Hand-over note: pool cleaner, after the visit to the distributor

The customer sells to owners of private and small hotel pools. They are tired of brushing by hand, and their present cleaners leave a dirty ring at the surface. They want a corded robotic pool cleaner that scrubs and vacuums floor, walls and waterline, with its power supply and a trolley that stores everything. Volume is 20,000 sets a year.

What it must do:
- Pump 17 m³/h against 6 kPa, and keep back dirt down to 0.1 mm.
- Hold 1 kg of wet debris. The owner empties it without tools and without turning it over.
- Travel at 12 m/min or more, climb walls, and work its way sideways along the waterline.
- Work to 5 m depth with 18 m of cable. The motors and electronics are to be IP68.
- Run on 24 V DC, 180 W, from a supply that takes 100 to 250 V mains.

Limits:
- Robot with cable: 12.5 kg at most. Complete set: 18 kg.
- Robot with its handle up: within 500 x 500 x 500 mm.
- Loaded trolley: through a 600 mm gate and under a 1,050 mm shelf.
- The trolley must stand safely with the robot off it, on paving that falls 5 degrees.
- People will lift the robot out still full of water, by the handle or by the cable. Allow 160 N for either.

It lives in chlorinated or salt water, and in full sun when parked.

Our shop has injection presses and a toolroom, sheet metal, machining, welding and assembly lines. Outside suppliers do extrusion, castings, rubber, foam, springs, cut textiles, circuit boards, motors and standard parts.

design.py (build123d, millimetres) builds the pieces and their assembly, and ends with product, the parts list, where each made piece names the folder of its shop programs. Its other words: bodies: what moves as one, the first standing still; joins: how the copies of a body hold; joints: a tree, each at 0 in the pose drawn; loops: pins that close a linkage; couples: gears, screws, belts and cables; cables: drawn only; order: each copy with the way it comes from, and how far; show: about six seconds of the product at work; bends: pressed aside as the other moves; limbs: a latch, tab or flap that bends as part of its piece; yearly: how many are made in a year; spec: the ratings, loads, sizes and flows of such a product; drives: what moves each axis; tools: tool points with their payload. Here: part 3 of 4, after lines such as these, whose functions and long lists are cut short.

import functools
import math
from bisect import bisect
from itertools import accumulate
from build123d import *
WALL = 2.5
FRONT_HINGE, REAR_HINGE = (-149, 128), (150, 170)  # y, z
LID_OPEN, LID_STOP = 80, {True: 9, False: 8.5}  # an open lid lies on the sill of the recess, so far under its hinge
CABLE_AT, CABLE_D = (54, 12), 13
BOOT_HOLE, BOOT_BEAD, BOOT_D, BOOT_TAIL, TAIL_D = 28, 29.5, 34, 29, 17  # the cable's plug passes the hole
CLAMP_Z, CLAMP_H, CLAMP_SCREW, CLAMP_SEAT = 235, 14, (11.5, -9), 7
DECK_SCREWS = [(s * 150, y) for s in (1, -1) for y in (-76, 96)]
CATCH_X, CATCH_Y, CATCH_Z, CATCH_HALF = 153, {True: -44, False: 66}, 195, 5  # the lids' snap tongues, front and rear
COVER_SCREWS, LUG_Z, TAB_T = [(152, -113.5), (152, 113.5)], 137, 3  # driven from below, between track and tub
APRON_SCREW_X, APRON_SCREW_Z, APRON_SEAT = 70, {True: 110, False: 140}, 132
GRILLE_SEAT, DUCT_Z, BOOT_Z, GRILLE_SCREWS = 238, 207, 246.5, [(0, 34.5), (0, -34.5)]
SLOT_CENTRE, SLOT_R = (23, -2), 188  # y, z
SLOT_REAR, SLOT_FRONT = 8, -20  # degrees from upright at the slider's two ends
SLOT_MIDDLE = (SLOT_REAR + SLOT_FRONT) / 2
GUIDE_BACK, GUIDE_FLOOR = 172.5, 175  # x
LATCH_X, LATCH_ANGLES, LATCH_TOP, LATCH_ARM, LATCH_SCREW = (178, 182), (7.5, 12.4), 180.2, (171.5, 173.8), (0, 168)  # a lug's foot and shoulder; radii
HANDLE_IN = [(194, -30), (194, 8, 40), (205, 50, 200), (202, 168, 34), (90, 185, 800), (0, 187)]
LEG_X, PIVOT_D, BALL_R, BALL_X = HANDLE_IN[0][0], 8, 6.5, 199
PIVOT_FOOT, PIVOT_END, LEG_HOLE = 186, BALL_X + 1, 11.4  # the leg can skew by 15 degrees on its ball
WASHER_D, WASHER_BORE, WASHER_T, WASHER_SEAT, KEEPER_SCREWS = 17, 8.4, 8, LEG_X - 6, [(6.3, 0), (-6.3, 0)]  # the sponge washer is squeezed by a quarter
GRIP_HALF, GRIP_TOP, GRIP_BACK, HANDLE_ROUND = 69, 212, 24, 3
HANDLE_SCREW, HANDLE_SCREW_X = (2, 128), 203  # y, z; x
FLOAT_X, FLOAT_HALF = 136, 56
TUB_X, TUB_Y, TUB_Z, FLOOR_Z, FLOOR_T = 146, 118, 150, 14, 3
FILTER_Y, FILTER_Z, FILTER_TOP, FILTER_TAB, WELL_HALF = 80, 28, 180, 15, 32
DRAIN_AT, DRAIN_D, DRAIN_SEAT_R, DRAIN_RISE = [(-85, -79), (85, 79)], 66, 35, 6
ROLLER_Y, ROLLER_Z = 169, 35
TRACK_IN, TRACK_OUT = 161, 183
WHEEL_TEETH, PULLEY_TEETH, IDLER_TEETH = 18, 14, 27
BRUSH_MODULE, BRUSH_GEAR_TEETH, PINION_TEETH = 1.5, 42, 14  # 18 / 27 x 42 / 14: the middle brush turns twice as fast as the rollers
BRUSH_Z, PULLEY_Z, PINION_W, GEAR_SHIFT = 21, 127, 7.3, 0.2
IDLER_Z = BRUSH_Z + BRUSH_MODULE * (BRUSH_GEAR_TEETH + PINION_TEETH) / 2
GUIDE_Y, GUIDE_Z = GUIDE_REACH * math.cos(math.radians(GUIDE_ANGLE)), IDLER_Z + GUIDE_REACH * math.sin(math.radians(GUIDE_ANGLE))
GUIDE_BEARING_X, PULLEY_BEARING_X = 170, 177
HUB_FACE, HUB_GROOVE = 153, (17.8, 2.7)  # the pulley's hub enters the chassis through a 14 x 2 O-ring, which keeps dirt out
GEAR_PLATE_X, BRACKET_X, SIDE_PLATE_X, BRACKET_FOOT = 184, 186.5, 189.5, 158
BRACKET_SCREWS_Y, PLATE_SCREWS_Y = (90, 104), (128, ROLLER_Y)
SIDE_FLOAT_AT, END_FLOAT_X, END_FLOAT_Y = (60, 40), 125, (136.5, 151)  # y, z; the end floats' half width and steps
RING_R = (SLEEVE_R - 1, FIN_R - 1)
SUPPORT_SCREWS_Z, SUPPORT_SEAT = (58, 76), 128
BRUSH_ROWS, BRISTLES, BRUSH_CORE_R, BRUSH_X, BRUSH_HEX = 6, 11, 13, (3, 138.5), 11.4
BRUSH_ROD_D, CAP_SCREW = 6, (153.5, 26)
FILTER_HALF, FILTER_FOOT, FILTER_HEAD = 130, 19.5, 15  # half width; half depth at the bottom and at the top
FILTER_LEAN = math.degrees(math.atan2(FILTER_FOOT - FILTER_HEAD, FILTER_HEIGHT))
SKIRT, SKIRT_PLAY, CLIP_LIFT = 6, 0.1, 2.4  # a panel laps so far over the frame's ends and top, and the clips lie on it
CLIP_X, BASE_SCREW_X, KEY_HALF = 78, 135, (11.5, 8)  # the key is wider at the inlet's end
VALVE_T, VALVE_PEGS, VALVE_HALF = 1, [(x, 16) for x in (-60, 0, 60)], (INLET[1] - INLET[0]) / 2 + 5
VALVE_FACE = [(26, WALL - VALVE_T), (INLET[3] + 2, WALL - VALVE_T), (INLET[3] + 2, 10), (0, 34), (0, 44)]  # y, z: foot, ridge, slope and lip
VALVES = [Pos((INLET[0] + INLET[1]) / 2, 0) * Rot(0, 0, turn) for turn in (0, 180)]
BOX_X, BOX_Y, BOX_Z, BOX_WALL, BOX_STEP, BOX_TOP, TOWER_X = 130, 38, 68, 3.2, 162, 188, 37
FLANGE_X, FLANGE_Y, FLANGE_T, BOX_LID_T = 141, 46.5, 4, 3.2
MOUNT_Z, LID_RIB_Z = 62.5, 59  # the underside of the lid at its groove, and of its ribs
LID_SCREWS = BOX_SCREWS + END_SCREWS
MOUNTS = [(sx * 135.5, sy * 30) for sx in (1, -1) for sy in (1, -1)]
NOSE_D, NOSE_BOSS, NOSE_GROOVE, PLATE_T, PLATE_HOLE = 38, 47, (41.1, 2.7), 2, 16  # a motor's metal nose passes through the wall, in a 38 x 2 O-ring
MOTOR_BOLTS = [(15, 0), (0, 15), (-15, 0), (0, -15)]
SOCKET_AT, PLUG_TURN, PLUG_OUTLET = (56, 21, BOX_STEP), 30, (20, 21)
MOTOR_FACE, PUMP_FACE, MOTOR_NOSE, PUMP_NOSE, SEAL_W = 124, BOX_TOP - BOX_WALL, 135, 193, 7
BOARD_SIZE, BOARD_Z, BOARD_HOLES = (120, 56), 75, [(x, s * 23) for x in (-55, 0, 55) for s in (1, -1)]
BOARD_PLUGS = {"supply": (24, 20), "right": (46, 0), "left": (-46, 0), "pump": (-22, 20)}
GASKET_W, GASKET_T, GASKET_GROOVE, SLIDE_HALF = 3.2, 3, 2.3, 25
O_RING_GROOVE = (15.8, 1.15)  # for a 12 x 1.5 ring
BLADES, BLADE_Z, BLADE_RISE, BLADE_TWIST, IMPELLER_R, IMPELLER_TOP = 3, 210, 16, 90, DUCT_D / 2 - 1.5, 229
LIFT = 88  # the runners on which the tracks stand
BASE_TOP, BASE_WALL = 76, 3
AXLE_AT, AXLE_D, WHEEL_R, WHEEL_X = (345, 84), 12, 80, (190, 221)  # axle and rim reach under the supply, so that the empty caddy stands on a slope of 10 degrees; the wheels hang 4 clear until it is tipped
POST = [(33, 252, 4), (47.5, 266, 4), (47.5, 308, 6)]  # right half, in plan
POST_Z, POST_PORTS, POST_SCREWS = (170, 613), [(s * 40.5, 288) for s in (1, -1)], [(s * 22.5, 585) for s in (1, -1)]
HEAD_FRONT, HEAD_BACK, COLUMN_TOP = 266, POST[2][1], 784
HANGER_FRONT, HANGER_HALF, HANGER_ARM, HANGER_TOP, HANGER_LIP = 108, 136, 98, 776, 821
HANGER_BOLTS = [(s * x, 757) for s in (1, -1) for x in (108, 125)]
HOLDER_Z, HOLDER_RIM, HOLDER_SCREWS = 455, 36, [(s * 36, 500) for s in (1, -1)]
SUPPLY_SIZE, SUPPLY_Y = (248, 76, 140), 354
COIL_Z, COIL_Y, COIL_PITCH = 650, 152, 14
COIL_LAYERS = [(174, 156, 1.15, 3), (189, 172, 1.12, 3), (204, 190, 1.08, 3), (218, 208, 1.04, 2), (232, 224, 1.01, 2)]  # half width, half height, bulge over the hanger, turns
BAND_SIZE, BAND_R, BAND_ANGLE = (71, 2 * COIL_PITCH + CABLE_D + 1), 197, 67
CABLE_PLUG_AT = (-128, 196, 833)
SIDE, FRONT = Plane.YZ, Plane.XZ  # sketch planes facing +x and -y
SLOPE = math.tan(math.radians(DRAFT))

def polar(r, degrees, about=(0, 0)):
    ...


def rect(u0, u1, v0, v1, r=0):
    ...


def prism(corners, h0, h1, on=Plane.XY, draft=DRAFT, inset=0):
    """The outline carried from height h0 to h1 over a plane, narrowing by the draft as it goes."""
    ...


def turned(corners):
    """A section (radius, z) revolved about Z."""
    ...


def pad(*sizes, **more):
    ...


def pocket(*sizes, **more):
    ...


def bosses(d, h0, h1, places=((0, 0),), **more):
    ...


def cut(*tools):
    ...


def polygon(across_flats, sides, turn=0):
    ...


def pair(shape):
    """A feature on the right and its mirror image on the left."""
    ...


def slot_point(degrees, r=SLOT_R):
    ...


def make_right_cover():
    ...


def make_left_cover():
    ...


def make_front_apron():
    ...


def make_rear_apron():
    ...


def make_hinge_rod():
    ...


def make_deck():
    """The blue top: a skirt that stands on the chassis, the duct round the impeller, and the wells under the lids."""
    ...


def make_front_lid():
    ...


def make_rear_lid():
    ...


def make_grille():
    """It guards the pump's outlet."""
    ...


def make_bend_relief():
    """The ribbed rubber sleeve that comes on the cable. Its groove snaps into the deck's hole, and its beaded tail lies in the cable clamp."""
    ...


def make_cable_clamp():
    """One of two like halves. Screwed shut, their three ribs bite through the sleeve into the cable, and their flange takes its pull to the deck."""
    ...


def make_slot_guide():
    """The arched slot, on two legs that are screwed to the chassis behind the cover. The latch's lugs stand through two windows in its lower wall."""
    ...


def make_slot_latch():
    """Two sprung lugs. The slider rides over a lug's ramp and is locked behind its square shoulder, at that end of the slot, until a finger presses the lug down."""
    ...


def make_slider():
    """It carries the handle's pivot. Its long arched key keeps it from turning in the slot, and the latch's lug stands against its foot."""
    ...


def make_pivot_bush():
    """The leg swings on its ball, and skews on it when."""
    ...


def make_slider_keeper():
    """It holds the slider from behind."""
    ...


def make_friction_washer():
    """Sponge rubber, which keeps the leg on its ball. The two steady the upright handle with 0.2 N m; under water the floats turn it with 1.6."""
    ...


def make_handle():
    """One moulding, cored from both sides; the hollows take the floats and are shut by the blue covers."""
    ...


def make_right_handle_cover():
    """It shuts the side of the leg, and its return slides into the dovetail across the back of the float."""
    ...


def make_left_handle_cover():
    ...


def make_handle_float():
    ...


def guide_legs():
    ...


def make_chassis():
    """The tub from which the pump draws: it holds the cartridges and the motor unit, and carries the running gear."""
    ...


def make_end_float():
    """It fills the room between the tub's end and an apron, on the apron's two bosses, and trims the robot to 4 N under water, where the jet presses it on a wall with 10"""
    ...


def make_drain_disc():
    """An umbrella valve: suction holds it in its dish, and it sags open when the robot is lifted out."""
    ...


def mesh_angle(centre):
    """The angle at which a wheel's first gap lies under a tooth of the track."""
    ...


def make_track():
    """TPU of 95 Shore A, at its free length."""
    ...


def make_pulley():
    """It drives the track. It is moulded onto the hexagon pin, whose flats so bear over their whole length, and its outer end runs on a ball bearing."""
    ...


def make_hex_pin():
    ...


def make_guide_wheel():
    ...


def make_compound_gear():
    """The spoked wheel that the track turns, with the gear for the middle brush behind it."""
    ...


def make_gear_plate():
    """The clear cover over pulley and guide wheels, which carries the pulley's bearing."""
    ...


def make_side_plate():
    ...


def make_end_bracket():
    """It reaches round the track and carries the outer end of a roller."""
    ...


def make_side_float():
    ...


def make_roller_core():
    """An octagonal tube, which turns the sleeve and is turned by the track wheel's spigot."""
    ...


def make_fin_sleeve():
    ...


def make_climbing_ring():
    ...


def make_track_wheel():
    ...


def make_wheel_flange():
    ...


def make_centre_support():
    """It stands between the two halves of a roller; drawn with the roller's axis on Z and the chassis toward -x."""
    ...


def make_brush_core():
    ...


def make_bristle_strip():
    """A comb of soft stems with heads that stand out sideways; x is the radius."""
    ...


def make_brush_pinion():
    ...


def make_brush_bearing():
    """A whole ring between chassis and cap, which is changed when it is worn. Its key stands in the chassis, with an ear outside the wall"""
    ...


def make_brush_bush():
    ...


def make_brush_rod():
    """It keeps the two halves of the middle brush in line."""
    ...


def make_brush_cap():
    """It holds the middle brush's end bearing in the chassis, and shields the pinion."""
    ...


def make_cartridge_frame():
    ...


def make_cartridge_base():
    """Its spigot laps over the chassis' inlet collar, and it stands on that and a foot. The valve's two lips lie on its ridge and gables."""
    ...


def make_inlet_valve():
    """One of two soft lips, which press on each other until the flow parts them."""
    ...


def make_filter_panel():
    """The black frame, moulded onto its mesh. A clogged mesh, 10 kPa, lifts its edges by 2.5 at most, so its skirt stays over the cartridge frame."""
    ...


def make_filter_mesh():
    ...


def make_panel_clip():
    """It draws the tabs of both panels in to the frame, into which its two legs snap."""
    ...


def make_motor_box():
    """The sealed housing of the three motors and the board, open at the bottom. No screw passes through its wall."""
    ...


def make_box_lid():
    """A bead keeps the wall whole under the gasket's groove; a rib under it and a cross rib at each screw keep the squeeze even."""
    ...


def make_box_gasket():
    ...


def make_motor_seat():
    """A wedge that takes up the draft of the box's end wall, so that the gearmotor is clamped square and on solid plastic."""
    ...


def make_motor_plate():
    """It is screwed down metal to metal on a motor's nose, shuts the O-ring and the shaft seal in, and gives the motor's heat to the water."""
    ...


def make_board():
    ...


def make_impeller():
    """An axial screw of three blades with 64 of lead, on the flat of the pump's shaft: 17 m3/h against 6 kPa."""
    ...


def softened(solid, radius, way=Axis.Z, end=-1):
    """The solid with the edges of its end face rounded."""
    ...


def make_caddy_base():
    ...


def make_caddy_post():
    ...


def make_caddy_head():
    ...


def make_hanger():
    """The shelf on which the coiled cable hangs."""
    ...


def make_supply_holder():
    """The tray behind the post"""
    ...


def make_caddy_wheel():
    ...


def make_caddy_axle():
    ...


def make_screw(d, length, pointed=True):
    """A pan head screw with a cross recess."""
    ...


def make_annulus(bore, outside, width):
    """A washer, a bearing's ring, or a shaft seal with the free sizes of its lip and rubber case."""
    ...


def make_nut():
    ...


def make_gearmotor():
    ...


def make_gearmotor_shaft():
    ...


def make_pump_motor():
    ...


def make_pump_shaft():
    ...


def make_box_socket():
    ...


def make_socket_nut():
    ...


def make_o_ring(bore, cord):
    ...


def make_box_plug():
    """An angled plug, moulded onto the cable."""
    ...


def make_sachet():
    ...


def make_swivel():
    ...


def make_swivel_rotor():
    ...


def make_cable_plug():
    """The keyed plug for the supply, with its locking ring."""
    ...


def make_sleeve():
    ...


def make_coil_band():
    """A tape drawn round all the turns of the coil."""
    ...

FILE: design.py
def make_supply():
    """Its back, with the fins and vents, faces the post."""
    width, depth, height = SUPPLY_SIZE
    with BuildPart() as case:
        pad(rect(-width / 2, width / 2, -depth / 2, depth / 2, 8), 0, height, draft=0)
        for side in (1, -1):
            with BuildSketch(FRONT.offset(side * depth / 2)):
                with Locations((0, height - 15)):
                    with GridLocations(11, 1, 21, 1):
                        Rectangle(8.5, 26)
                with Locations((0, 40)):
                    with GridLocations(9, 19, 22, 2):
                        Rectangle(3.5, 14)
            extrude(amount=6, both=True, mode=Mode.SUBTRACT)
        pocket(rect(-112, 112, 62, 102, 3), depth / 2 - 1, depth / 2, FRONT, 0)
        cut(*pair(prism(rect(68, 80, 96, 99, 1), depth / 2 - 4, depth / 2, FRONT, 0)))
        bosses(30, width / 2, width / 2 + 14, [(-12, height - 32)], on=SIDE, draft=0)
        bosses(30, -width / 2, -width / 2 - 5, [(-12, height - 32)], on=SIDE, draft=0)
    return case.part


def make_supply_top():
    """The dark cap of the supply, with its switch."""
    width, depth, height = SUPPLY_SIZE
    with BuildPart() as cap:
        add(softened(prism(rect(-width / 2 + 1, width / 2 - 1, -depth / 2, depth / 2, 12), height, height + 22, draft=2), 6))
        pad(rect(-56, 56, -8, 30, 6), height + 22, height + 26, draft=20)
        bosses(16, height + 22, height + 24, [(85, 16)], draft=0)
    return cap.part


def make_supply_socket():
    with BuildPart() as socket:
        add(turned([(0, 0), (14, 0), (14, 16, 2), (11, 16), (11, 19), (0, 19)]))
        with Locations(Location((0, 21, 9), (0, 90, 0))):
            Torus(9, 1.3)  # the strap of its dust cap
    return socket.part


def make_cord_grip():
    with BuildPart() as grip:
        pad(polygon(20, 6), 0, 8, draft=0)
        add(turned([(0, 8), (9, 8), (8, 20, 3), (5, 21), (5, 28), (0, 28)]))
    return grip.part


def make_mains_plug():
    with BuildPart() as plug:
        add(turned([(0, 0), (5, 0), (7, 20), (18, 30, 4), (18, 52), (0, 52)]))
        bosses(4.8, 52, 71, [(9.5, 0), (-9.5, 0)], draft=0)  # CEE 7/7 pins
    return plug.part


def make_push_cap():
    with BuildPart() as cap:
        add(turned([(AXLE_D / 2 - 0.045, 0), (13, 0), (13, 2), (9, 9.5, 4), (0, 9.5), (0, 8.5), (AXLE_D / 2 - 0.045, 8.5)]))
    return cap.part


# ---------------------------------------------------------------- places
PARKED = Pos(0, 0, LIFT)
SIDES = ENDS = (1, -1)  # right, left; rear, front


def facing(point, way):
    """A place on the robot whose Z points that way, as a screw's head does."""
    return PARKED * Plane(point, z_dir=way).location


def across(side, y=0, z=0, turn=0, x=0):
    """A place on the right or left of the robot whose Z points outward."""
    return PARKED * Pos(side * x, y, z) * Rot(0, 0, 90 - 90 * side) * SIDE.location * Rot(0, 0, side * turn)


def world(x, y, z):
    return [x, y, z + LIFT]


ROLLERS = [across(side, y, ROLLER_Z, mesh_angle((y, ROLLER_Z))) for side in SIDES for y in (-ROLLER_Y, ROLLER_Y)]
PULLEYS = [across(side, 0, PULLEY_Z, mesh_angle((0, PULLEY_Z))) for side in SIDES]
GUIDES = [across(side, y, GUIDE_Z) for side in SIDES for y in (-GUIDE_Y, GUIDE_Y)]
IDLER_TURN = 90 - 180 / IDLER_TEETH * round((90 - mesh_angle((0, IDLER_Z))) * IDLER_TEETH / 180)
PINION_TURN = 90 - 360 / PINION_TEETH * (0.5 + (90 + IDLER_TURN) * BRUSH_GEAR_TEETH / 360)
BRUSHES = [across(side, 0, BRUSH_Z, PINION_TURN) for side in SIDES]
BEARINGS = [place * Pos(0, 0, PULLEY_BEARING_X) for place in PULLEYS] + [place * Pos(0, 0, GUIDE_BEARING_X) for place in GUIDES]
CARTRIDGES = [PARKED * Rot(0, 0, turn) * Pos(0, -FILTER_Y, FILTER_Z) for turn in (0, 180)]
PANELS = [place * Rot(0, 0, turn) * Pos(0, -FILTER_FOOT, WALL + 0.05) * Rot(90 - FILTER_LEAN, 0, 0) for place in CARTRIDGES for turn in (0, 180)]
NOSES = [across(side, 0, PULLEY_Z, x=MOTOR_NOSE) for side in SIDES] + [PARKED * Pos(0, 0, PUMP_NOSE)]
CLAMPS = [PARKED * Pos(*CABLE_AT, CLAMP_Z) * Rot(0, 0, turn) for turn in (0, 180)]
PIVOT = slot_point(SLOT_REAR)
SLOTS = [across(side, *SLOT_CENTRE, -SLOT_MIDDLE) for side in SIDES]
SLIDERS = [across(side, *PIVOT, -SLOT_REAR) for side in SIDES]
HANDLE = PARKED * Pos(0, *PIVOT)
AXLE_ENDS = [across(side, AXLE_AT[0], AXLE_AT[1] - LIFT) for side in SIDES]
SUPPLY = Pos(0, SUPPLY_Y, HOLDER_Z + WALL)
SUPPLY_PORTS = [SUPPLY * Plane((side * (SUPPLY_SIZE[0] / 2 + reach), -12, SUPPLY_SIZE[2] - 32), x_dir=(0, side, 0), z_dir=(side, 0, 0)).location for side, reach in ((1, 14), (-1, 5))]
SWIVEL_AT = (119, 205, HANGER_TOP + 13.5)
SLEEVE_AT, SLEEVE_WAY = (197, 186, 780), (-0.7, 0, 0.71)
BAND = Pos(0, COIL_Y + COIL_PITCH, COIL_Z) * Rot(0, -BAND_ANGLE, 0) * Pos(BAND_R, 0, 0)
MAINS_PLUG_AT = (60, 410, 18)


def wall_x(z):
    """The inner face of the chassis' side wall at that height."""
    return TUB_X - 2.1 - SLOPE * (TUB_Z - z)


if __name__ == "__main__":
    assembly = Compound(children=[
        make_caddy_base(),  # Caddy base-1
        make_caddy_post(),  # Caddy post-1
        make_caddy_head(),  # Caddy head-1
        make_hanger(),  # Hanger-1
        make_supply_holder(),  # Supply holder-1
        AXLE_ENDS[0] * make_caddy_axle(),  # Caddy axle-1
        *[place * wheel for wheel in [make_caddy_wheel()] for place in AXLE_ENDS],  # Caddy wheel
        *[place * Pos(0, 0, WHEEL_X[1] - 5.7) * make_push_cap() for place in AXLE_ENDS],  # Push cap
        *[Location((*at, POST_Z[0] - 3), (180, 0, 0)) * make_screw(4.2, 25) for at in POST_PORTS],  # Post screw
        *[Location((x, POST[0][1], z), (90, 0, 0)) * make_screw(4.2, 16) for x, z in POST_SCREWS],  # Head screw
        *[Location((x, HEAD_BACK + BASE_WALL - SLOPE * (z - HOLDER_Z - HOLDER_RIM), z), (-90, 0, 0)) * make_screw(4.2, 13) for x, z in HOLDER_SCREWS],  # Holder screw
        *[Location((x, HEAD_FRONT + BASE_WALL, z), (-90, 0, 0)) * make_screw(5, 14, False) for x, z in HANGER_BOLTS],  # Hanger bolt
        *[Location((x, HEAD_FRONT - WALL - 0.2, z), (90, 0, 0)) * make_nut() for x, z in HANGER_BOLTS],  # Hanger nut
        SUPPLY * make_supply(),  # Supply-1
        SUPPLY * make_supply_top(),  # Supply top-1
        SUPPLY_PORTS[0] * make_cord_grip(),  # Cord grip-1
        SUPPLY_PORTS[1] * make_supply_socket(),  # Supply socket-1
        Location(MAINS_PLUG_AT, (0, -90, 0)) * make_mains_plug(),  # Mains plug-1
        Location(CABLE_PLUG_AT, (0, -90, 0)) * make_cable_plug(),  # Cable plug-1
        Location(SWIVEL_AT, (0, 90, 0)) * make_swivel(),  # Swivel-1
        Location(SWIVEL_AT, (0, 90, 0)) * make_swivel_rotor(),  # Swivel rotor-1
        Plane(SLEEVE_AT, z_dir=SLEEVE_WAY).location * make_sleeve(),  # Cable sleeve-1
        BAND * make_coil_band(),  # Coil band-1
        PARKED * make_chassis(),  # Chassis-1
        *[PARKED * Pos(*at, FLOOR_Z) * make_drain_disc() for at in DRAIN_AT],  # Drain disc
        PARKED * make_right_cover(),  # Right cover-1
        PARKED * make_left_cover(),  # Left cover-1
        *[facing((side * x, y, LUG_Z - TAB_T - 0.05), (0, 0, -1)) * make_screw(4.2, 13) for side in SIDES for x, y in COVER_SCREWS],  # Cover screw
        *[PARKED * Plane((0, 0, APRON_SCREW_Z[end < 0]), x_dir=(-end, 0, 0), z_dir=(0, end, 0)).location * make_end_float() for end in ENDS],  # End float
        PARKED * make_front_apron(),  # Front apron-1
        PARKED * make_rear_apron(),  # Rear apron-1
        *[facing((x, end * (wall_x(z + 4) - TUB_X + TUB_Y), z), (0, -end, 0)) * make_screw(4.2, 32) for end in ENDS for z in [APRON_SCREW_Z[end < 0]] for x in (APRON_SCREW_X, -APRON_SCREW_X)],  # Apron screw
        PARKED * make_deck(),  # Deck-1
        *[facing((*at, TUB_Z + WALL), (0, 0, 1)) * make_screw(4.2, 13) for at in DECK_SCREWS],  # Deck screw
        PARKED * Pos(0, 0, GRILLE_SEAT) * make_grille(),  # Grille-1
        *[facing((*at, GRILLE_SEAT + 2.5), (0, 0, 1)) * make_screw(2.9, 9.5) for at in GRILLE_SCREWS],  # Grille screw
        PARKED * Pos(*CABLE_AT, BOOT_Z) * make_bend_relief(),  # Bend relief-1
        *[place * make_cable_clamp() for place in CLAMPS],  # Cable clamp
        *[place * Location((CLAMP_SCREW[0], CLAMP_SEAT, CLAMP_SCREW[1]), (-90, 0, 0)) * make_screw(2.9, 16) for place in CLAMPS],  # Clamp screw
        PARKED * make_front_lid(),  # Front lid-1
        PARKED * make_rear_lid(),  # Rear lid-1
        *[across(1, *at) * make_hinge_rod() for at in (FRONT_HINGE, REAR_HINGE)],  # Hinge rod
        *[place * make_slot_guide() for place in SLOTS],  # Slot guide
        *[place * make_slot_latch() for place in SLOTS],  # Slot latch
        *[place * Location((*LATCH_SCREW, GUIDE_BACK), (180, 0, 0)) * make_screw(2.9, 9.5) for place in SLOTS],  # Latch screw
        *[across(side, *at, x=GUIDE_FLOOR) * make_screw(4.2, 16) for side in SIDES for at in guide_legs()],  # Guide screw
        *[place * make_slider() for place in SLIDERS],  # Slider
        *[place * make_slider_keeper() for place in SLIDERS],  # Slider keeper
        *[place * Location((*at, GUIDE_BACK - 3.3), (180, 0, 0)) * make_screw(2.9, 13) for place in SLIDERS for at in KEEPER_SCREWS],  # Keeper screw
        *[place * Pos(0, 0, (WASHER_SEAT + LEG_X - WASHER_T) / 2) * make_friction_washer() for place in SLIDERS],  # Friction washer
        *[place * make_pivot_bush() for place in SLIDERS],  # Pivot bush
        *[place * Pos(0, 0, PIVOT_END) * make_screw(4.2, 25) for place in SLIDERS],  # Pivot screw
        HANDLE * make_handle(),  # Handle-1
        HANDLE * make_right_handle_cover(),  # Right handle cover-1
        HANDLE * make_left_handle_cover(),  # Left handle cover-1
        *[HANDLE * Pos(side * FLOAT_X, 0, 0) * make_handle_float() for side in SIDES],  # Handle float
        *[HANDLE * Plane((side * HANDLE_SCREW_X, *HANDLE_SCREW), z_dir=(-side, 0, 0)).location * make_screw(2.9, 13) for side in SIDES],  # Handle screw
        *[across(side) * track for track in [make_track()] for side in SIDES],  # Track
        *[place * pulley for pulley in [make_pulley()] for place in PULLEYS],  # Pulley
        *[place * make_hex_pin() for place in PULLEYS],  # Hex pin
        *[across(side, 0, PULLEY_Z, x=HUB_FACE - HUB_GROOVE[1] / 2) * make_o_ring(14, 2) for side in SIDES],  # Hub seal
        *[place * wheel for wheel in [make_guide_wheel()] for place in GUIDES],  # Guide wheel
        *[place * make_annulus(10, 13.2, 5) for place in BEARINGS],  # Bearing inner ring
        *[place * make_annulus(13.3, 19, 5) for place in BEARINGS],  # Bearing outer ring
        *[across(side, 0, IDLER_Z, IDLER_TURN) * gear for gear in [make_compound_gear()] for side in SIDES],  # Compound gear
        *[across(side) * make_gear_plate() for side in SIDES],  # Gear plate
        *[place * Pos(0, 0, GUIDE_BEARING_X + 5 + WALL) * make_screw(4.2, 13) for place in GUIDES],  # Gear plate screw
        *[across(side, 0, ROLLER_Z, turn) * bracket for bracket in [make_end_bracket()] for side in SIDES for turn in (0, 180)],  # End bracket
        *[across(side, end * y, ROLLER_Z, x=BRACKET_FOOT + 3) * make_screw(4.2, 13) for side in SIDES for end in ENDS for y in BRACKET_SCREWS_Y],  # Bracket screw
        *[across(side, end * SIDE_FLOAT_AT[0], SIDE_FLOAT_AT[1]) * make_side_float() for side in SIDES for end in ENDS],  # Side float
        *[across(side) * make_side_plate() for side in SIDES],  # Side plate
        *[across(side, end * y, ROLLER_Z, x=SIDE_PLATE_X + 2) * make_screw(4.2, 13) for side in SIDES for end in ENDS for y in PLATE_SCREWS_Y],  # Side plate screw
        *[across(end, end * ROLLER_Y, ROLLER_Z) * make_centre_support() for end in ENDS],  # Centre support
        *[facing((0, end * (SUPPORT_SEAT + 3.2), z), (0, end, 0)) * make_screw(4.2, 13) for end in ENDS for z in SUPPORT_SCREWS_Z],  # Support screw
        *[place * core for core in [make_roller_core()] for place in ROLLERS],  # Roller core
        *[place * sleeve for sleeve in [make_fin_sleeve()] for place in ROLLERS],  # Fin sleeve
        *[place * make_climbing_ring() for place in ROLLERS],  # Climbing ring
        *[place * wheel for wheel in [make_track_wheel()] for place in ROLLERS],  # Track wheel
        *[place * make_wheel_flange() for place in ROLLERS],  # Wheel flange
        *[place * make_brush_core() for place in BRUSHES],  # Brush core
        *[place * Rot(0, 0, 360 * k / BRUSH_ROWS) * strip for strip in [make_bristle_strip()] for place in BRUSHES for k in range(BRUSH_ROWS)],  # Bristle strip
        *[place * make_brush_pinion() for place in BRUSHES],  # Brush pinion
        *[across(side, 0, BRUSH_Z) * make_brush_bearing() for side in SIDES],  # Brush bearing
        *[place * make_brush_bush() for place in BRUSHES],  # Brush bush
        BRUSHES[0] * make_brush_rod(),  # Brush rod-1
        *[PARKED * Rot(0, 0, turn) * make_brush_cap() for turn in (0, 180)],  # Brush cap
        *[facing((side * CAP_SCREW[0], end * CAP_SCREW[1], FLOOR_Z - WALL), (0, 0, -1)) * make_screw(4.2, 13) for side in SIDES for end in ENDS],  # Cap screw
        *[place * frame for frame in [make_cartridge_frame()] for place in CARTRIDGES],  # Cartridge frame
        *[place * make_cartridge_base() for place in CARTRIDGES],  # Cartridge base
        *[place * lip * make_inlet_valve() for place in CARTRIDGES for lip in VALVES],  # Inlet valve
        *[place * Location((side * BASE_SCREW_X, 0, 0), (180, 0, 0)) * make_screw(2.9, 13) for place in CARTRIDGES for side in SIDES],  # Cartridge screw
        *[place * panel for panel in [make_filter_panel()] for place in PANELS],  # Filter panel
        *[place * make_filter_mesh() for place in PANELS],  # Filter mesh
        *[place * Pos(side * CLIP_X, 0, FILTER_TOP - FILTER_Z + CLIP_LIFT) * make_panel_clip() for place in CARTRIDGES for side in SIDES],  # Panel clip
        PARKED * make_motor_box(),  # Motor box-1
        PARKED * make_box_lid(),  # Box lid-1
        PARKED * Pos(0, 0, BOX_Z - (GASKET_T + GASKET_GROOVE) / 2) * make_box_gasket(),  # Box gasket-1
        *[facing((*at, LID_RIB_Z), (0, 0, -1)) * make_screw(2.9, 16) for at in LID_SCREWS],  # Box screw
        *[facing((*at, BOX_Z + FLANGE_T), (0, 0, 1)) * make_screw(4.2, 19) for at in MOUNTS],  # Mount screw
        *[across(side, 0, PULLEY_Z) * make_gearmotor() for side in SIDES],  # Gearmotor
        *[place * make_gearmotor_shaft() for place in PULLEYS],  # Gearmotor shaft
        *[place * Pos(0, 0, -SEAL_W) * make_annulus(11.6, 22.2, SEAL_W) for place in NOSES[:2]],  # Drive seal
        PARKED * make_pump_motor(),  # Pump motor-1
        PARKED * make_pump_shaft(),  # Pump shaft-1
        NOSES[2] * Pos(0, 0, -SEAL_W) * make_annulus(7.6, 19.2, SEAL_W),  # Pump seal-1
        *[across(side, 0, PULLEY_Z) * make_motor_seat() for side in SIDES],  # Motor seat
        *[place * Pos(0, 0, -NOSE_GROOVE[1] / 2 - 0.3) * make_o_ring(NOSE_D, 2) for place in NOSES],  # Nose seal
        *[place * make_motor_plate() for place in NOSES],  # Motor plate
        *[place * Pos(*at, PLATE_T) * make_screw(4, 8, False) for place in NOSES for at in MOTOR_BOLTS],  # Motor screw
        PARKED * make_impeller(),  # Impeller-1
        facing((0, 0, IMPELLER_TOP), (0, 0, 1)) * make_screw(4, 12, False),  # Impeller screw-1
        PARKED * Pos(0, 0, BOARD_Z) * make_board(),  # Control board-1
        *[facing((*at, BOARD_Z + 1.6), (0, 0, 1)) * make_screw(2.9, 9.5) for at in BOARD_HOLES],  # Board screw
        PARKED * Pos(SOCKET_AT) * make_box_socket(),  # Box socket-1
        PARKED * Pos(SOCKET_AT) * Pos(0, 0, -O_RING_GROOVE[1] / 2) * make_o_ring(12, 1.5),  # Socket seal-1
        PARKED * Pos(SOCKET_AT) * Pos(0, 0, -BOX_WALL) * make_socket_nut(),  # Socket nut-1
        PARKED * Pos(SOCKET_AT) * Rot(0, 0, PLUG_TURN) * make_box_plug(),  # Box plug-1
        PARKED * Pos(-90, 0, BOX_Z + 6) * make_sachet(),  # Drying sachet-1
    ])


# ---------------------------------------------------------------- product
def copies(piece, *numbers):
    return [f"{piece}-{k}" for k in numbers]


def first(piece, count):
    return copies(piece, *range(1, count + 1))


def put(names, way=None, travel=40, **more):
    return {"put": [names] if isinstance(names, str) else names, **({"from": way, "travel": travel} if way else {}), **more}


def hinge(name, on, at, axis=(1, 0, 0), **more):
    return {"name": name, "type": "hinge", "on": on, "moves": name, "at": at, "axis": axis, **more}


def tapped(d, pitch, places, z0, z1):
    return [{"male": False, "d": d, "pitch": pitch, "from": [*at, z0], "to": [*at, z1]} for at in places]


GREY, BLUE, IVORY, WHITE, SLATE, SILVER, BLACK = ("#a3a5a9 plastic", "#4db7f0 plastic", "#e3e0d0 plastic", "#f1f0ea plastic", "#2b3845 plastic", "#b9bdc1 plastic", "black plastic")
RED, POM, STEEL = "red plastic", "acetal (POM)", "stainless steel 316"
MADE = {
    "Caddy base": ("PP", SLATE), "Caddy post": ("PVC", SILVER), "Caddy head": ("PP", SLATE), "Hanger": ("PP", SILVER), "Supply holder": ("PP", SLATE),
    "Caddy axle": ("stainless steel 304", "stainless steel"), "Caddy wheel": ("PP", BLACK),
    "Chassis": ("ABS", IVORY), "Drain disc": ("rubber EPDM", "black rubber"), "Right cover": ("ASA", GREY), "Left cover": ("ASA", GREY),
    "Front apron": ("ASA", GREY), "Rear apron": ("ASA", GREY), "Deck": ("ASA", BLUE), "Grille": ("ASA", BLUE), "Bend relief": ("rubber EPDM", "black rubber"),
    "Front lid": ("ASA", GREY), "Rear lid": ("ASA", GREY), "Hinge rod": (STEEL, "stainless steel"),
    "Slot guide": ("ASA", "#8b8d90 plastic"), "Slider": (POM, "#77797c plastic"), "Slider keeper": (POM, WHITE), "Pivot bush": (POM, WHITE), "Friction washer": ("foam", "black rubber"),
    "Slot latch": (POM, "#77797c plastic"), "Cable clamp": ("PP-GF30", BLACK), "End float": ("foam", WHITE), "Brush bearing": (POM, WHITE), "Motor plate": (STEEL, "stainless steel"),
    "Handle": ("ASA", GREY), "Right handle cover": ("ASA", BLUE), "Left handle cover": ("ASA", BLUE), "Handle float": ("foam", WHITE),  # floats are closed-cell bead foam of 50 g/l, climbing rings open PVA sponge
    "Track": ("TPU", "#aeb0ab plastic"), "Pulley": (POM, WHITE), "Hex pin": (STEEL, "stainless steel"), "Guide wheel": (POM, WHITE), "Compound gear": (POM, IVORY),
    "Gear plate": ("PC", "clear"), "End bracket": ("PP-GF30", IVORY), "Side float": ("foam", WHITE), "Side plate": ("ASA", GREY), "Centre support": (POM, IVORY),
    "Roller core": ("PP", WHITE), "Fin sleeve": ("TPE", "#a9acac plastic"),
    "Climbing ring": ("foam", "#f6f3ea plastic"), "Track wheel": (POM, WHITE), "Wheel flange": (POM, WHITE),
    "Brush core": ("PVC", WHITE), "Bristle strip": ("TPU", "#d9a04e plastic"), "Brush pinion": ("PA6-GF30", IVORY), "Brush bush": (POM, WHITE),
    "Brush rod": (STEEL, "stainless steel"), "Brush cap": (POM, WHITE),
    "Cartridge frame": ("PP", "#efecd2 plastic"), "Cartridge base": ("PP", "#efecd2 plastic"), "Inlet valve": ("TPE", BLACK), "Filter panel": ("PP-GF30", BLACK),
    "Filter mesh": ("fabric", "#d8d8da plastic"), "Panel clip": ("PP", "#efecd2 plastic"),  # the mesh is 70 micron polyester; the spare 30 micron panels are left out
    "Motor box": ("PP-GF30", BLACK), "Box lid": ("PP-GF30", BLACK), "Box gasket": ("rubber NBR", "black rubber"), "Motor seat": ("PP-GF30", BLACK),
    "Impeller": ("PA6-GF30", "#eadfae plastic"), "Control board": ("FR4", "green plastic")}
STANDARD = {  # all A4 stainless; the M4 screws have a locking patch
    "TAPPING 4.2x13": ["Holder screw", "Deck screw", "Gear plate screw", "Bracket screw", "Side plate screw", "Support screw", "Cap screw", "Cover screw"],
    "TAPPING 4.2x16": ["Head screw", "Guide screw"], "TAPPING 4.2x19": ["Mount screw"], "TAPPING 4.2x25": ["Post screw", "Pivot screw"], "TAPPING 4.2x32": ["Apron screw"],
    "TAPPING 2.9x13": ["Handle screw", "Keeper screw", "Cartridge screw"], "TAPPING 2.9x16": ["Box screw", "Clamp screw"], "TAPPING 2.9x9.5": ["Grille screw", "Board screw", "Latch screw"],
    "ORING 12x1.5": ["Socket seal"], "ORING 14x2": ["Hub seal"], "ORING 38x2": ["Nose seal"],
    "ISO7045 M4x8": ["Motor screw"], "ISO7045 M4x12": ["Impeller screw"], "ISO7045 M5x14": ["Hanger bolt"], "ISO7040 M5": ["Hanger nut"], "BEARING 6800": ["Bearing inner ring", "Bearing outer ring"]}
GEARMOTOR, PUMP_MOTOR = "geared DC motor 24 V 25 W, 50:1, 68 rpm, 2 N m, with Hall sensor", "DC motor 24 V 95 W, 2800 rpm, 0.25 N m"
SUPPLY_UNIT, SWIVEL = "power supply 100-250 V to 24 V DC 180 W, IP54, with switch and fuse", "cable swivel with sealed two-way slip ring, 10 A"

UNITS = {
    "Gearmotor": (GEARMOTOR, "steel", "steel", 860, tapped(4, 0.7, MOTOR_BOLTS, MOTOR_NOSE, MOTOR_NOSE - 8)), "Gearmotor shaft": (GEARMOTOR, STEEL, "stainless steel", 25),
    "Pump motor": (PUMP_MOTOR, "steel", "blackened steel", 950, tapped(4, 0.7, MOTOR_BOLTS, PUMP_NOSE, PUMP_NOSE - 8)),
    "Pump shaft": (PUMP_MOTOR, STEEL, "stainless steel", 22, tapped(4, 0.7, [(0, 0)], IMPELLER_TOP - 3, IMPELLER_TOP - 13)),
    "Drive seal": ("twin-lip shaft seal 12 x 22 x 7", "rubber NBR", "black rubber", 4), "Pump seal": ("twin-lip shaft seal 8 x 19 x 7", "rubber NBR", "black rubber", 3),
    "Push cap": ("push-on axle cap 12 mm", STEEL, "stainless steel", 5),
    "Box socket": ("potted two-pole bulkhead socket M12 x 1, IP68, 10 A", "PA6-GF30", BLACK, 6, [{"male": True, "d": 12, "pitch": 1, "from": [0, 0, a], "to": [0, 0, b]} for a, b in ((0, -7), (2, 11))]),
    "Socket nut": ("connector lock nut M12 x 1", STEEL, "stainless steel", 2, tapped(12, 1, [(0, 0)], 0, -3)),
    "Box plug": ("keyed two-pole angled plug with sealed screw ring M12 x 1, IP68, 10 A", "PA6-GF30", WHITE, 14, tapped(12, 1, [(0, 0)], 2, 11.5)),
    "Drying sachet": ("silica gel sachet 20 g", "card", "#c79a62 plastic", 20),
    "Swivel": (SWIVEL, POM, WHITE, 60), "Swivel rotor": (SWIVEL, POM, WHITE, 25),
    "Cable plug": ("keyed two-pole plug with locking ring, 10 A", "PA6", BLACK, 30), "Cable sleeve": ("moulded cable splice sleeve", "rubber", "black rubber", 8),
    "Coil band": ("cable band", "fabric", WHITE, 3), "Mains plug": ("mains plug CEE 7/7", "PVC", BLACK, 45),
    "Supply": (SUPPLY_UNIT, "PC-ABS V0", "#d5d6cc plastic", 1550), "Supply top": (SUPPLY_UNIT, "PC-ABS V0", SLATE, 200),
    "Cord grip": (SUPPLY_UNIT, "PA6", BLACK, 10), "Supply socket": (SUPPLY_UNIT, "PA6", BLACK, 20)}
pieces = {name: {"folder": name.lower().replace(" ", "_"), "material": material, "finish": finish} for name, (material, finish) in MADE.items()}
pieces |= {name: {"bought": size, "finish": "black rubber" if "ORING" in size else "stainless steel"} for size, names in STANDARD.items() for name in names}
pieces |= {name: dict(zip(("bought", "material", "finish", "grams", "threads"), unit)) for name, unit in UNITS.items()}

HANDS = {"right": 1, "left": 2}
CORNERS = {"right front": 1, "right rear": 2, "left front": 3, "left rear": 4}
strips = lambda k: copies("Bristle strip", *range(BRUSH_ROWS * (k - 1) + 1, BRUSH_ROWS * k + 1))
two = lambda piece, k: copies(piece, 2 * k - 1, 2 * k)
four = lambda piece, k: copies(piece, *range(4 * k - 3, 4 * k + 1))
each = lambda k, *names: [f"{name}-{k}" for name in names]
bodies = {
    "caddy": ["Caddy base-1"],
    **{f"{hand} caddy wheel": each(k, "Caddy wheel") for hand, k in HANDS.items()},
    "robot": [*each(1, "Chassis", "Right cover", "Left cover", "Front apron", "Rear apron", "Deck", "Grille", "Bend relief", "Motor box", "Box lid", "Box gasket", "Pump motor", "Pump seal",
                    "Control board", "Box socket", "Socket seal", "Socket nut", "Box plug", "Drying sachet"),
              *(copy for count, names in {2: ["Drain disc", "Grille screw", "Hinge rod", "Slot guide", "Track", "Gear plate", "Side plate", "Centre support", "Brush cap", "Gearmotor", "Motor seat", "Drive seal",
                                              "Cable clamp", "Clamp screw", "Slot latch", "Latch screw", "End float", "Brush bearing", "Hub seal"], 3: ["Nose seal", "Motor plate"],
                                          4: ["Cover screw", "Apron screw", "Deck screw", "Guide screw", "Gear plate screw", "End bracket", "Side float", "Support screw", "Cap screw", "Mount screw"],
                                          6: ["Bearing inner ring", "Board screw"], 8: ["Bracket screw", "Side plate screw"], 12: ["Motor screw"], len(LID_SCREWS): ["Box screw"]}.items() for name in names for copy in first(name, count))],
    **{f"{hand} drive": each(k, "Gearmotor shaft", "Hex pin", "Pulley", "Bearing outer ring") for hand, k in HANDS.items()},
    **{f"{corner} roller": each(k, "Roller core", "Fin sleeve", "Climbing ring", "Track wheel", "Wheel flange") for corner, k in CORNERS.items()},
    **{f"{corner} guide": [f"Guide wheel-{k}", f"Bearing outer ring-{k + 2}"] for corner, k in CORNERS.items()},
    **{f"{hand} compound gear": each(k, "Compound gear") for hand, k in HANDS.items()},
    **{f"{hand} brush": each(k, "Brush core", "Brush pinion", "Brush bush") + strips(k) + ["Brush rod-1"] * (k == 1) for hand, k in HANDS.items()},
    "swivel": ["Swivel rotor-1"],
    "impeller": each(1, "Pump shaft", "Impeller", "Impeller screw"),
    **{f"{hand} slider": each(k, "Slider", "Slider keeper", "Friction washer", "Pivot bush", "Pivot screw") + two("Keeper screw", k) for hand, k in HANDS.items()},
    "handle": each(1, "Handle", "Right handle cover", "Left handle cover") + first("Handle float", 2) + first("Handle screw", 2),
    "front lid": ["Front lid-1"], "rear lid": ["Rear lid-1"],
    **{f"{end} cartridge": each(k, "Cartridge frame", "Cartridge base") + [copy for name in ("Inlet valve", "Cartridge screw", "Filter panel", "Filter mesh", "Panel clip") for copy in two(name, k)]
       for end, k in (("front", 1), ("rear", 2))}}

# Pieces may be drawn 0.1 tight at most, no more than a moulding scatters, so no hard press fit is relied on: those that turn are keyed, the guide wheels are
# kept by their prongs, the pulleys by the hexagon pins, the hinge rods by the covers' ribs, and rollers and brushes lie between their brackets
joins = [
    ["Supply-1", "Supply holder-1", "rests"], ["Pump seal-1", "Pump motor-1", "press"],
    ["Drying sachet-1", "Box lid-1", "rests"], ["Bend relief-1", "Deck-1", "snap"],
    ["Hinge rod-1", "Front apron-1", "press"], ["Hinge rod-2", "Rear apron-1", "press"], ["Swivel-1", "Hanger-1", "rests"],
    *(join for k in (1, 2) for join in ([f"Push cap-{k}", "Caddy axle-1", "press"], [f"Drain disc-{k}", "Chassis-1", "snap"], [f"Drive seal-{k}", f"Gearmotor-{k}", "press"],
                                        [f"Cable clamp-{k}", "Bend relief-1", "clamp"], [f"End float-{k}", "Chassis-1", "press"], [f"Hub seal-{k}", "Chassis-1", "press"],
                                        [f"Hex pin-{k}", f"Pulley-{k}", "overmould"], [f"Bearing outer ring-{k}", f"Pulley-{k}", "press"], [f"Bearing inner ring-{k}", f"Gear plate-{k}", "press"], [f"Handle float-{k}", "Handle-1", "press"],
                                        [f"Brush pinion-{k}", f"Brush core-{k}", "press"], [f"Brush bush-{k}", f"Brush core-{k}", "press"])),
    *([strip, f"Brush core-{k}", "press"] for k in (1, 2) for strip in strips(k)),
    *(join for k in (1, 2, 3, 4) for join in ([f"Bearing outer ring-{k + 2}", f"Guide wheel-{k}", "press"], [f"Fin sleeve-{k}", f"Roller core-{k}", "press"], [f"Climbing ring-{k}", f"Fin sleeve-{k}", "press"],
                                              [f"Track wheel-{k}", f"Roller core-{k}", "press"], [f"Wheel flange-{k}", f"Track wheel-{k}", "press"], [f"Side float-{k}", "Chassis-1", "press"],
                                              [f"Inlet valve-{k}", f"Cartridge base-{(k + 1) // 2}", "press"],
                                              [f"Filter mesh-{k}", f"Filter panel-{k}", "overmould"], [f"Panel clip-{k}", f"Cartridge frame-{(k + 1) // 2}", "snap"]))]

OFF_CADDY = {"travel": 330}
CATCH_BEND, LATCH_BEND, VALVE_BEND, LEG_BEND, HANDLE_AWAY = 5, 7.5, 22, 4, 45
SLOT_RUN = SLOT_REAR - SLOT_FRONT
latches = lambda hand, bend: {f"{hand} {end} latch": bend for end in ("front", "rear")}
side_of = {"right": 1, "left": -1}
joints = [
    *(hinge(f"{hand} caddy wheel", "caddy", [side * WHEEL_X[0], *AXLE_AT]) for hand, side in side_of.items()),
    # Under water it rolls on its rings and fins, at 68 rpm x 14 / 18 x 270 = 14 m/min; the tracks drive them, and bite on steps and edges.
    {"name": "travel", "type": "slide", "on": "caddy", "moves": "robot", "at": [0, 0, LIFT], "axis": [0, -1, 0], "range": [0, 400], "lifts_off": True, "comes_out": True},
    *(joint for hand, side in side_of.items() for x in [side * (TRACK_IN + TRACK_OUT) / 2] for joint in (
        hinge(f"{hand} drive", "robot", world(x, 0, PULLEY_Z)), hinge(f"{hand} compound gear", "robot", world(x, 0, IDLER_Z)), hinge(f"{hand} brush", "robot", world(side * 143, 0, BRUSH_Z)),
        *(hinge(f"{hand} {end} {wheel}", "robot", world(x, way * y, z)) for end, way in (("front", -1), ("rear", 1)) for wheel, y, z in (("roller", ROLLER_Y, ROLLER_Z), ("guide", GUIDE_Y, GUIDE_Z))))),
    hinge("swivel", "caddy", [SWIVEL_AT[0] + 20, *SWIVEL_AT[1:]]),
    hinge("impeller", "robot", world(0, 0, PUMP_FACE), (0, 0, 1)),  # anticlockwise from above: the blades lift the water, and the screw tightens
    # Each slider is latched by itself. With one at each end the handle stands 13 degrees askew, which takes the robot along the waterline; its legs then spring 10 apart.
    *(hinge(f"{hand} slider", "robot", world(side_of[hand] * GUIDE_FLOOR, *SLOT_CENTRE), range=[0, SLOT_RUN], holds_by=each(k, "Slot latch", "Slider"),
            after=latches(hand, LATCH_BEND) | {f"{other} slider": 0 for other in HANDS if other != hand}) for hand, k in HANDS.items()),
    # At each end it lies on the body. With the sliders at the front, it folds 28 degrees further forward, in front of the apron.
    {"name": "handle", "type": "ball", "on": "right slider", "moves": "handle", "at": world(BALL_X, *PIVOT), "axis": [1, 0, 0], "range": {"tilt": [-15, 15], "lean": [-15, 15], "turn": [-114, 82]},
     "holds_by": ["Friction washer-1", "Handle-1"], "after": OFF_CADDY},
    *(hinge(f"{end} lid", "robot", world(0, *at), (way, 0, 0), range=[0, LID_OPEN], holds_by="hand", after={f"{end} {hand} catch": CATCH_BEND for hand in HANDS})
      for end, at, way in (("front", FRONT_HINGE, 1), ("rear", REAR_HINGE, -1))),
    *({"name": f"{end} cartridge", "type": "slide", "on": "robot", "moves": f"{end} cartridge", "at": world(0, way * FILTER_Y, FILTER_Z), "axis": [0, 0, 1], "range": [0, 215], "comes_out": True, "holds_by": "hand",
       "after": {f"{end} lid": LID_OPEN, "handle.turn": HANDLE_AWAY * (way > 0)}} for end, way in (("front", -1), ("rear", 1)))]

limbs = [
    *({"name": f"{end} {hand} catch", "of": f"{end.title()} lid-1", "box": [[min(side * (CATCH_X - 2), side * (CATCH_X + 4)), y - 6, CATCH_Z - 7], [max(side * (CATCH_X - 2), side * (CATCH_X + 4)), y + 6, CATCH_Z + 18]],
       "at": world(side * CATCH_X, y, CATCH_Z + 18), "axis": [0, side, 0], "range": [0, CATCH_BEND]} for end, y in (("front", CATCH_Y[True]), ("rear", CATCH_Y[False])) for hand, side in side_of.items()),
    *({"name": f"{hand} {end} latch", "of": f"Slot latch-{k}", "box": [[min(way * 6.5, way * 42), 164, LATCH_X[0] - 1], [max(way * 6.5, way * 42), 182, LATCH_X[1] + 1]],
       "at": list((SLOTS[k - 1] * Pos(way * 6.5, sum(LATCH_ARM) / 2, sum(LATCH_X) / 2)).position), "axis": [-toward, 0, 0], "range": [0, LATCH_BEND]}
      for hand, k in HANDS.items() for end, toward in (("front", -1), ("rear", 1)) for way in [toward * side_of[hand]]),
    *({"name": f"lip {k}", "of": f"Inlet valve-{k}", "box": [[-VALVE_HALF - 1, -1, VALVE_FACE[2][1] + 0.5], [VALVE_HALF + 1, VALVE_FACE[2][0] + 2, VALVE_FACE[-1][1] + 1]],
       "at": list((place * Pos(0, VALVE_FACE[2][0] + 0.3, VALVE_FACE[2][1] + 0.5)).position), "axis": list(-Plane(place).x_dir), "range": [0, VALVE_BEND]}
      for k, place in enumerate((cartridge * lip for cartridge in CARTRIDGES for lip in VALVES), 1)),
    {"name": "left leg", "of": "Handle-1", "box": [[-230, -40, -30], [-1, 80, 275]], "at": world(-1, PIVOT[0], PIVOT[1] + (HANDLE_IN[-1][1] + GRIP_TOP) / 2), "axis": [0, 1, 0], "range": [0, LEG_BEND],
     "with": ["Left handle cover-1", "Handle float-2", "Handle screw-2"]}]

couples = [couple for hand, k in HANDS.items() for couple in (
    *({"follows": f"{hand} {end} {wheel}", "drive": f"{hand} drive", "between": [f"{piece}-{CORNERS[f'{hand} {end}']}", f"Pulley-{k}"], "belt": f"Track-{k}", "crossed": wheel == "guide"}
      for end in ("front", "rear") for wheel, piece in (("roller", "Track wheel"), ("guide", "Guide wheel"))),
    {"follows": f"{hand} compound gear", "drive": f"{hand} drive", "between": [f"Compound gear-{k}", f"Pulley-{k}"], "belt": f"Track-{k}"},
    {"follows": f"{hand} brush", "drive": f"{hand} compound gear", "ratio": -BRUSH_GEAR_TEETH / PINION_TEETH, "between": [f"Brush pinion-{k}", f"Compound gear-{k}"]})]


def coil_turns():
    """Eight points on each turn of the coil, from the bottom round by the right; the layers wind to and fro."""
    turns = [(a, b, bulge, COIL_Y + COIL_PITCH * (k if layer % 2 == 0 else 2 - k)) for layer, (a, b, bulge, count) in enumerate(COIL_LAYERS) for k in range(count)]
    points = []
    for now, later in zip(turns, turns[1:] + turns[-1:]):
        for k in range(8):
            a, b, bulge, y = (u + (v - u) * max(k - 5, 0) / 3 for u, v in zip(now, later))
            c, s = polar(bulge if k in (3, 5) else 1, 45 * k - 90)
            points.append(["caddy", [a * c, y, COIL_Z + b * s], list(Vector(-a * s, 0, b * c).normalized())])
    return points


UP, DOWN, RIGHT, LEFT, FORE, AFT = [0, 0, 1], [0, 0, -1], [1, 0, 0], [-1, 0, 0], [0, -1, 0], [0, 1, 0]
COIL = coil_turns()
on_robot = lambda *points: [["robot", world(*at), way] for at, way in points]
on_board = lambda plug, x, y: ((BOARD_PLUGS[plug][0] + x, BOARD_PLUGS[plug][1] + y, BOARD_Z + 9), DOWN)
FLOATING = {"d": CABLE_D, "finish": "#1058c0 plastic"}
# Electrics. Mains, 100 to 250 V, 2 A: plug, black lead, supply. The supply's switch is the stop: it cuts the one rail.
# 24 V, 7.5 A: supply socket, cable plug (drawn unplugged, as it is stored), 18 m of floating cable 2 x 2.5 mm2 (1.2 V lost at the usual 4.5 A), swivel, box plug, box socket, J1.
# Right and left gearmotor, 1 A, behind a 3.5 A fuse: a DRV8871 bridge each, limited to 1.64 A (3.2 N m), on J2 and J3, two leads and a three-core cable for the Hall sensor.
# Pump motor, 3.9 A, started softly, behind a 5 A fuse: a MOSFET with a 5 V gate driver and a free-wheel diode, on J4; a comparator on its shunt limits it to 4.1 A (0.26 N m).
# Under 2 A the pump draws air: the controller then stops all motors until the supply is switched on again. The tracks start only once the pump draws water.
# 3.3 V, 30 mA, from the board's regulator: controller, gyroscope, Hall sensors. Rated, all take 5.9 A; at all three limits, 7.4 A.
# The supply's lead ends in a three-way VH housing with its middle way empty, the pump's in a two-way one: on the other's socket, neither closes a circuit.
# Every lead in the box has a loop that lets the lid be laid open, and the floating cable has one under the deck.
LOOP_Z, CABLE_LOOP, CABLE_BEND = 93, (98, 0), 3 * CABLE_D + 1
plug_way = [*polar(1, PLUG_TURN), 0]
cables = [
    {**FLOATING, "through": on_robot(((*polar(PLUG_OUTLET[0], PLUG_TURN, SOCKET_AT), BOX_STEP + PLUG_OUTLET[1]), plug_way),
                                     *(((*polar(CABLE_BEND - 1, angle, CABLE_LOOP), z), [*polar(1, angle - 90), 0]) for angle, z in ((90, 183), (0, 180), (-90, 176))),
                                     ((CABLE_AT[0] + 6, CABLE_AT[1] - 24, 184), [-0.35, 0.75, 0.55]), ((*CABLE_AT, BOOT_Z - BOOT_TAIL), UP), ((*CABLE_AT, BOOT_Z + 46), UP))
     + [["caddy", [33, 70, 424], [-0.15, 0.95, 0.27]], ["caddy", [30, 170, 452], [0.3, 0.85, 0.45]], ["caddy", [140, SWIVEL_AT[1], 530], [0.7, 0, 0.7]], ["caddy", [212, SWIVEL_AT[1], 700], UP],
        ["caddy", [SWIVEL_AT[0] + 52, *SWIVEL_AT[1:]], LEFT]]},
    {**FLOATING, "through": [["caddy", [SWIVEL_AT[0] - 52, *SWIVEL_AT[1:]], LEFT], ["caddy", [-40, COIL_Y, 802], LEFT], *COIL[5:-7], ["caddy", [186, 184, 514], [0.6, 0, 0.8]], ["caddy", [251, 186, 662], UP], ["caddy", SLEEVE_AT, SLEEVE_WAY],
                             ["caddy", [20, 178, 871], LEFT], ["caddy", CABLE_PLUG_AT, LEFT]]},
    {"d": 7, "finish": "black rubber", "through": [["caddy", list((SUPPLY_PORTS[0] * Pos(0, 0, 28)).position), RIGHT], ["caddy", [200, 356, 520], [0, 0.3, -1]], ["caddy", [132, 400, 400], [-0.2, 0.1, -1]],
                                                   ["caddy", [120, 406, 290], DOWN], ["caddy", [120, MAINS_PLUG_AT[1], 76], DOWN], ["caddy", MAINS_PLUG_AT, LEFT]]},
    *({"d": 2.6, "finish": colour, "through": on_robot(((SOCKET_AT[0] + x, SOCKET_AT[1] + 2, BOX_STEP - 7), DOWN), ((70, 27, 145 + x), [1, 0.2, 0]), ((88, 31, 145 + x), RIGHT), ((100 + x, 31, 133), DOWN),
                                                       ((100 + x, 31, 108), DOWN), ((88, 30, 96 - x), LEFT), ((37 + x, 22, 96 - x), [-1, -0.15, 0]), on_board("supply", 2 * x, 0))} for x, colour in ((-2, RED), (2, BLACK))),
    *({"d": d, "finish": colour, "through": on_robot(*(((side * u, side * v, z), [side * way[0], side * way[1], way[2]]) for u, v, z, way in (
        (46, 13 - y, 106, DOWN), (58, 13 - y, LOOP_Z, RIGHT), (92, 13 - y, LOOP_Z, RIGHT), (105 - y, 0, LOOP_Z, FORE), (92, y - 13, LOOP_Z, LEFT), (58, y - 4, LOOP_Z + 1, [-1, 0.4, 0]))), on_board(hand, 0, side * y))}
      for hand, side in side_of.items() for y, d, colour in ((2.5, 1.8, RED), (5, 1.8, BLACK), (-2.5, 3, WHITE))),
    *({"d": 2.2, "finish": colour, "through": on_robot(((-8, 16 + x, 101), DOWN), ((1, 16 + x, LOOP_Z), RIGHT), ((17 + x, 0, LOOP_Z), FORE), ((1, -16 - x, LOOP_Z), LEFT), ((-8, -16 - x, LOOP_Z), LEFT),
                                                       ((-22 - x, -2, LOOP_Z), AFT), ((-22 - x, 11, LOOP_Z), AFT), on_board("pump", -x, 0))} for x, colour in ((-2, RED), (2, BLACK)))]

outward = {1: RIGHT, 2: LEFT}
inward = {1: LEFT, 2: RIGHT}
nose_parts = lambda k, seal, way: [put(seal, way), put(f"Nose seal-{k}", way), put(f"Motor plate-{k}", way), put(four("Motor screw", k), way)]
motor_unit = [
    put("Motor box-1"), put("Socket seal-1", UP), put("Box socket-1", UP), put("Socket nut-1", DOWN, 110),
    *(step for k in (1, 2) for step in (put(f"Motor seat-{k}", path=[[-20 * outward[k][0], 0, 0], [0, 0, -100]]), put(each(k, "Gearmotor", "Gearmotor shaft"), path=[[-20 * outward[k][0], 0, 0], [0, 0, -100]]),
                                        *nose_parts(k, f"Drive seal-{k}", outward[k]))),
    put(["Pump motor-1", "Pump shaft-1"], DOWN, 170), *nose_parts(3, "Pump seal-1", UP),
    {"group": "box lid", "steps": [put("Box lid-1"), put("Box gasket-1", UP), put("Control board-1", UP), put(first("Board screw", 6), UP), put("Drying sachet-1", UP)]},
    put("@box lid", DOWN), put(first("Box screw", len(LID_SCREWS)), DOWN), put("Impeller-1", UP), put("Impeller screw-1", UP)]
brush_half = lambda k: [put(f"Brush core-{k}"), put(strips(k), outward[k], 140),
                        {"group": f"pinion {k}", "steps": [put(f"Brush pinion-{k}"), put(f"Brush bearing-{k}", inward[k])]}, put(f"@pinion {k}", outward[k]), put(f"Brush bush-{k}", inward[k])]
robot = [
    put("Chassis-1"), put(first("Drain disc", 2), DOWN),
    {"group": "middle brush", "steps": [*brush_half(1), put("Brush rod-1", LEFT, 160), {"group": "left brush", "steps": brush_half(2)}, put("@left brush", LEFT, 160)]},
    put("@middle brush", DOWN, 60), put(first("Brush cap", 2), DOWN), put(first("Cap screw", 4), DOWN),
    *(step for k, way in ((1, AFT), (2, FORE)) for step in (put(f"Centre support-{k}", way), put(two("Support screw", k), way))),
    *(step for k in (1, 2) for step in (
        {"group": f"slot {k}", "steps": [put(f"Slot guide-{k}"), put(f"Slot latch-{k}", list(-Plane(SLOTS[k - 1]).y_dir)), put(f"Latch screw-{k}", inward[k]),
                                         put(f"Slider-{k}", outward[k]), put(f"Slider keeper-{k}", inward[k]), put(two("Keeper screw", k), inward[k])]},
        put(f"@slot {k}", outward[k]), put(two("Guide screw", k), outward[k]))),
    *(step for k, apron_name, way, back in ((1, "Rear apron-1", AFT, FORE), (2, "Front apron-1", FORE, AFT)) for step in (put(f"End float-{k}", way), put(apron_name, way), put(two("Apron screw", k), back))),
    {"group": "motor unit", "steps": motor_unit}, put("@motor unit", UP, 130), put(first("Mount screw", 4), UP, 100),
    *(step for k in (1, 2) for way in [outward[k]] for step in (
        *(step for n in (2 * k - 1, 2 * k) for step in (
            {"group": f"roller {n}", "steps": [put(f"Roller core-{n}"), put(f"Fin sleeve-{n}", way, 150), put(f"Climbing ring-{n}", way, 60), put(f"Track wheel-{n}", way), put(f"Wheel flange-{n}", way)]},
            put(f"@roller {n}", way, 200),
            {"group": f"guide {n}", "steps": [put(f"Guide wheel-{n}"), put(each(n + 2, "Bearing inner ring", "Bearing outer ring"), way)]}, put(f"@guide {n}", way))),
        put(f"Hub seal-{k}", way), put(f"Compound gear-{k}", way, 60),
        {"group": f"pulley {k}", "steps": [put(f"Hex pin-{k}"), put(f"Pulley-{k}", way), put(each(k, "Bearing inner ring", "Bearing outer ring"), way)]}, put(f"@pulley {k}", way, 60),
        put(f"Track-{k}", in_place="wound"),  # an endless loop, stretched over the wheels
        put(f"Gear plate-{k}", way), put(two("Gear plate screw", k), way), put(two("End bracket", k), way), put(four("Bracket screw", k), way, 50),
        put(two("Side float", k), way, 50), put(f"Side plate-{k}", way), put(four("Side plate screw", k), way))),
    {"group": "deck", "steps": [put("Deck-1"), put("Grille-1", UP), put(first("Grille screw", 2), UP), put("Bend relief-1", UP),
                                put("Cable clamp-1", AFT, 15), put("Cable clamp-2", FORE, 15), put("Clamp screw-1", AFT, 25), put("Clamp screw-2", FORE, 25)]},
    put("Box plug-1", UP), put("@deck", UP, 120), put(first("Deck screw", 4), UP, 90),
    *({"group": f"cartridge {k}", "steps": [
        put(f"Cartridge base-{k}"), *(put(lip, UP) for lip in two("Inlet valve", k)), put(f"Cartridge frame-{k}", UP, 60), put(two("Cartridge screw", k), DOWN),
        *(step for n in (2 * k - 1, 2 * k) for step in ({"group": f"panel {n}", "steps": [put(f"Filter mesh-{n}"), put(f"Filter panel-{n}", list(Plane(PANELS[n - 1]).z_dir))]},
                                                        put(f"@panel {n}", list(Plane(PANELS[n - 1]).y_dir), 160))),
        put(two("Panel clip", k), UP)]} for k in (1, 2)),
    *(put(f"@cartridge {k}", UP, 220) for k in (1, 2)), put(["Front lid-1", "Rear lid-1"], UP, 60), put(first("Hinge rod", 2), RIGHT, 320),
    put("Right cover-1", RIGHT, 120), put("Left cover-1", LEFT, 120), put(first("Cover screw", 4), DOWN, 150),
    *(put(f"Friction washer-{k}", outward[k]) for k in (1, 2)), put("Handle-1", UP, 60),
    *(step for k, cover in ((1, "Right handle cover-1"), (2, "Left handle cover-1")) for step in (
        put(f"Pivot bush-{k}", outward[k]), put(f"Pivot screw-{k}", outward[k]), put(f"Handle float-{k}", outward[k], 150), put(cover, outward[k], 150), put(f"Handle screw-{k}", inward[k])))]
order = [
    put("Caddy base-1"), put("Caddy axle-1", RIGHT, 480), *(step for k in (1, 2) for step in (put(f"Caddy wheel-{k}", outward[k], 60), put(f"Push cap-{k}", outward[k]))),
    put("Caddy post-1", UP, 170), put(first("Post screw", 2), DOWN, 200), put("Caddy head-1", UP, 60), put(first("Head screw", 2), FORE),
    put("Hanger-1", FORE), put(first("Hanger nut", 4), DOWN), put(first("Hanger bolt", 4), AFT, 80), put("Supply holder-1", AFT), put(first("Holder screw", 2), AFT),
    put(each(1, "Supply", "Supply top", "Cord grip", "Supply socket"), UP), put("Mains plug-1", AFT),
    {"group": "robot", "steps": robot}, put("@robot", FORE, 420),
    put(["Swivel-1", "Swivel rotor-1"], UP), put(["Cable plug-1", "Cable sleeve-1"], FORE), put("Coil band-1", in_place="tied")]

DRIVE_TURN = math.degrees(WHEEL_TEETH / PULLEY_TEETH / RING_R[1])  # of a pulley, for each mm that the rollers travel
drive = lambda travel, right, left, pump: {"travel": travel, "right drive": right * DRIVE_TURN, "left drive": left * DRIVE_TURN, "impeller": pump}
sliders = lambda right, left: {"right slider": right, "left slider": left}
LIPS_OPEN = {f"lip {k}": VALVE_BEND for k in (1, 2, 3, 4)}
CATCHES = [f"{end} {hand} catch" for end in ("front", "rear") for hand in HANDS]
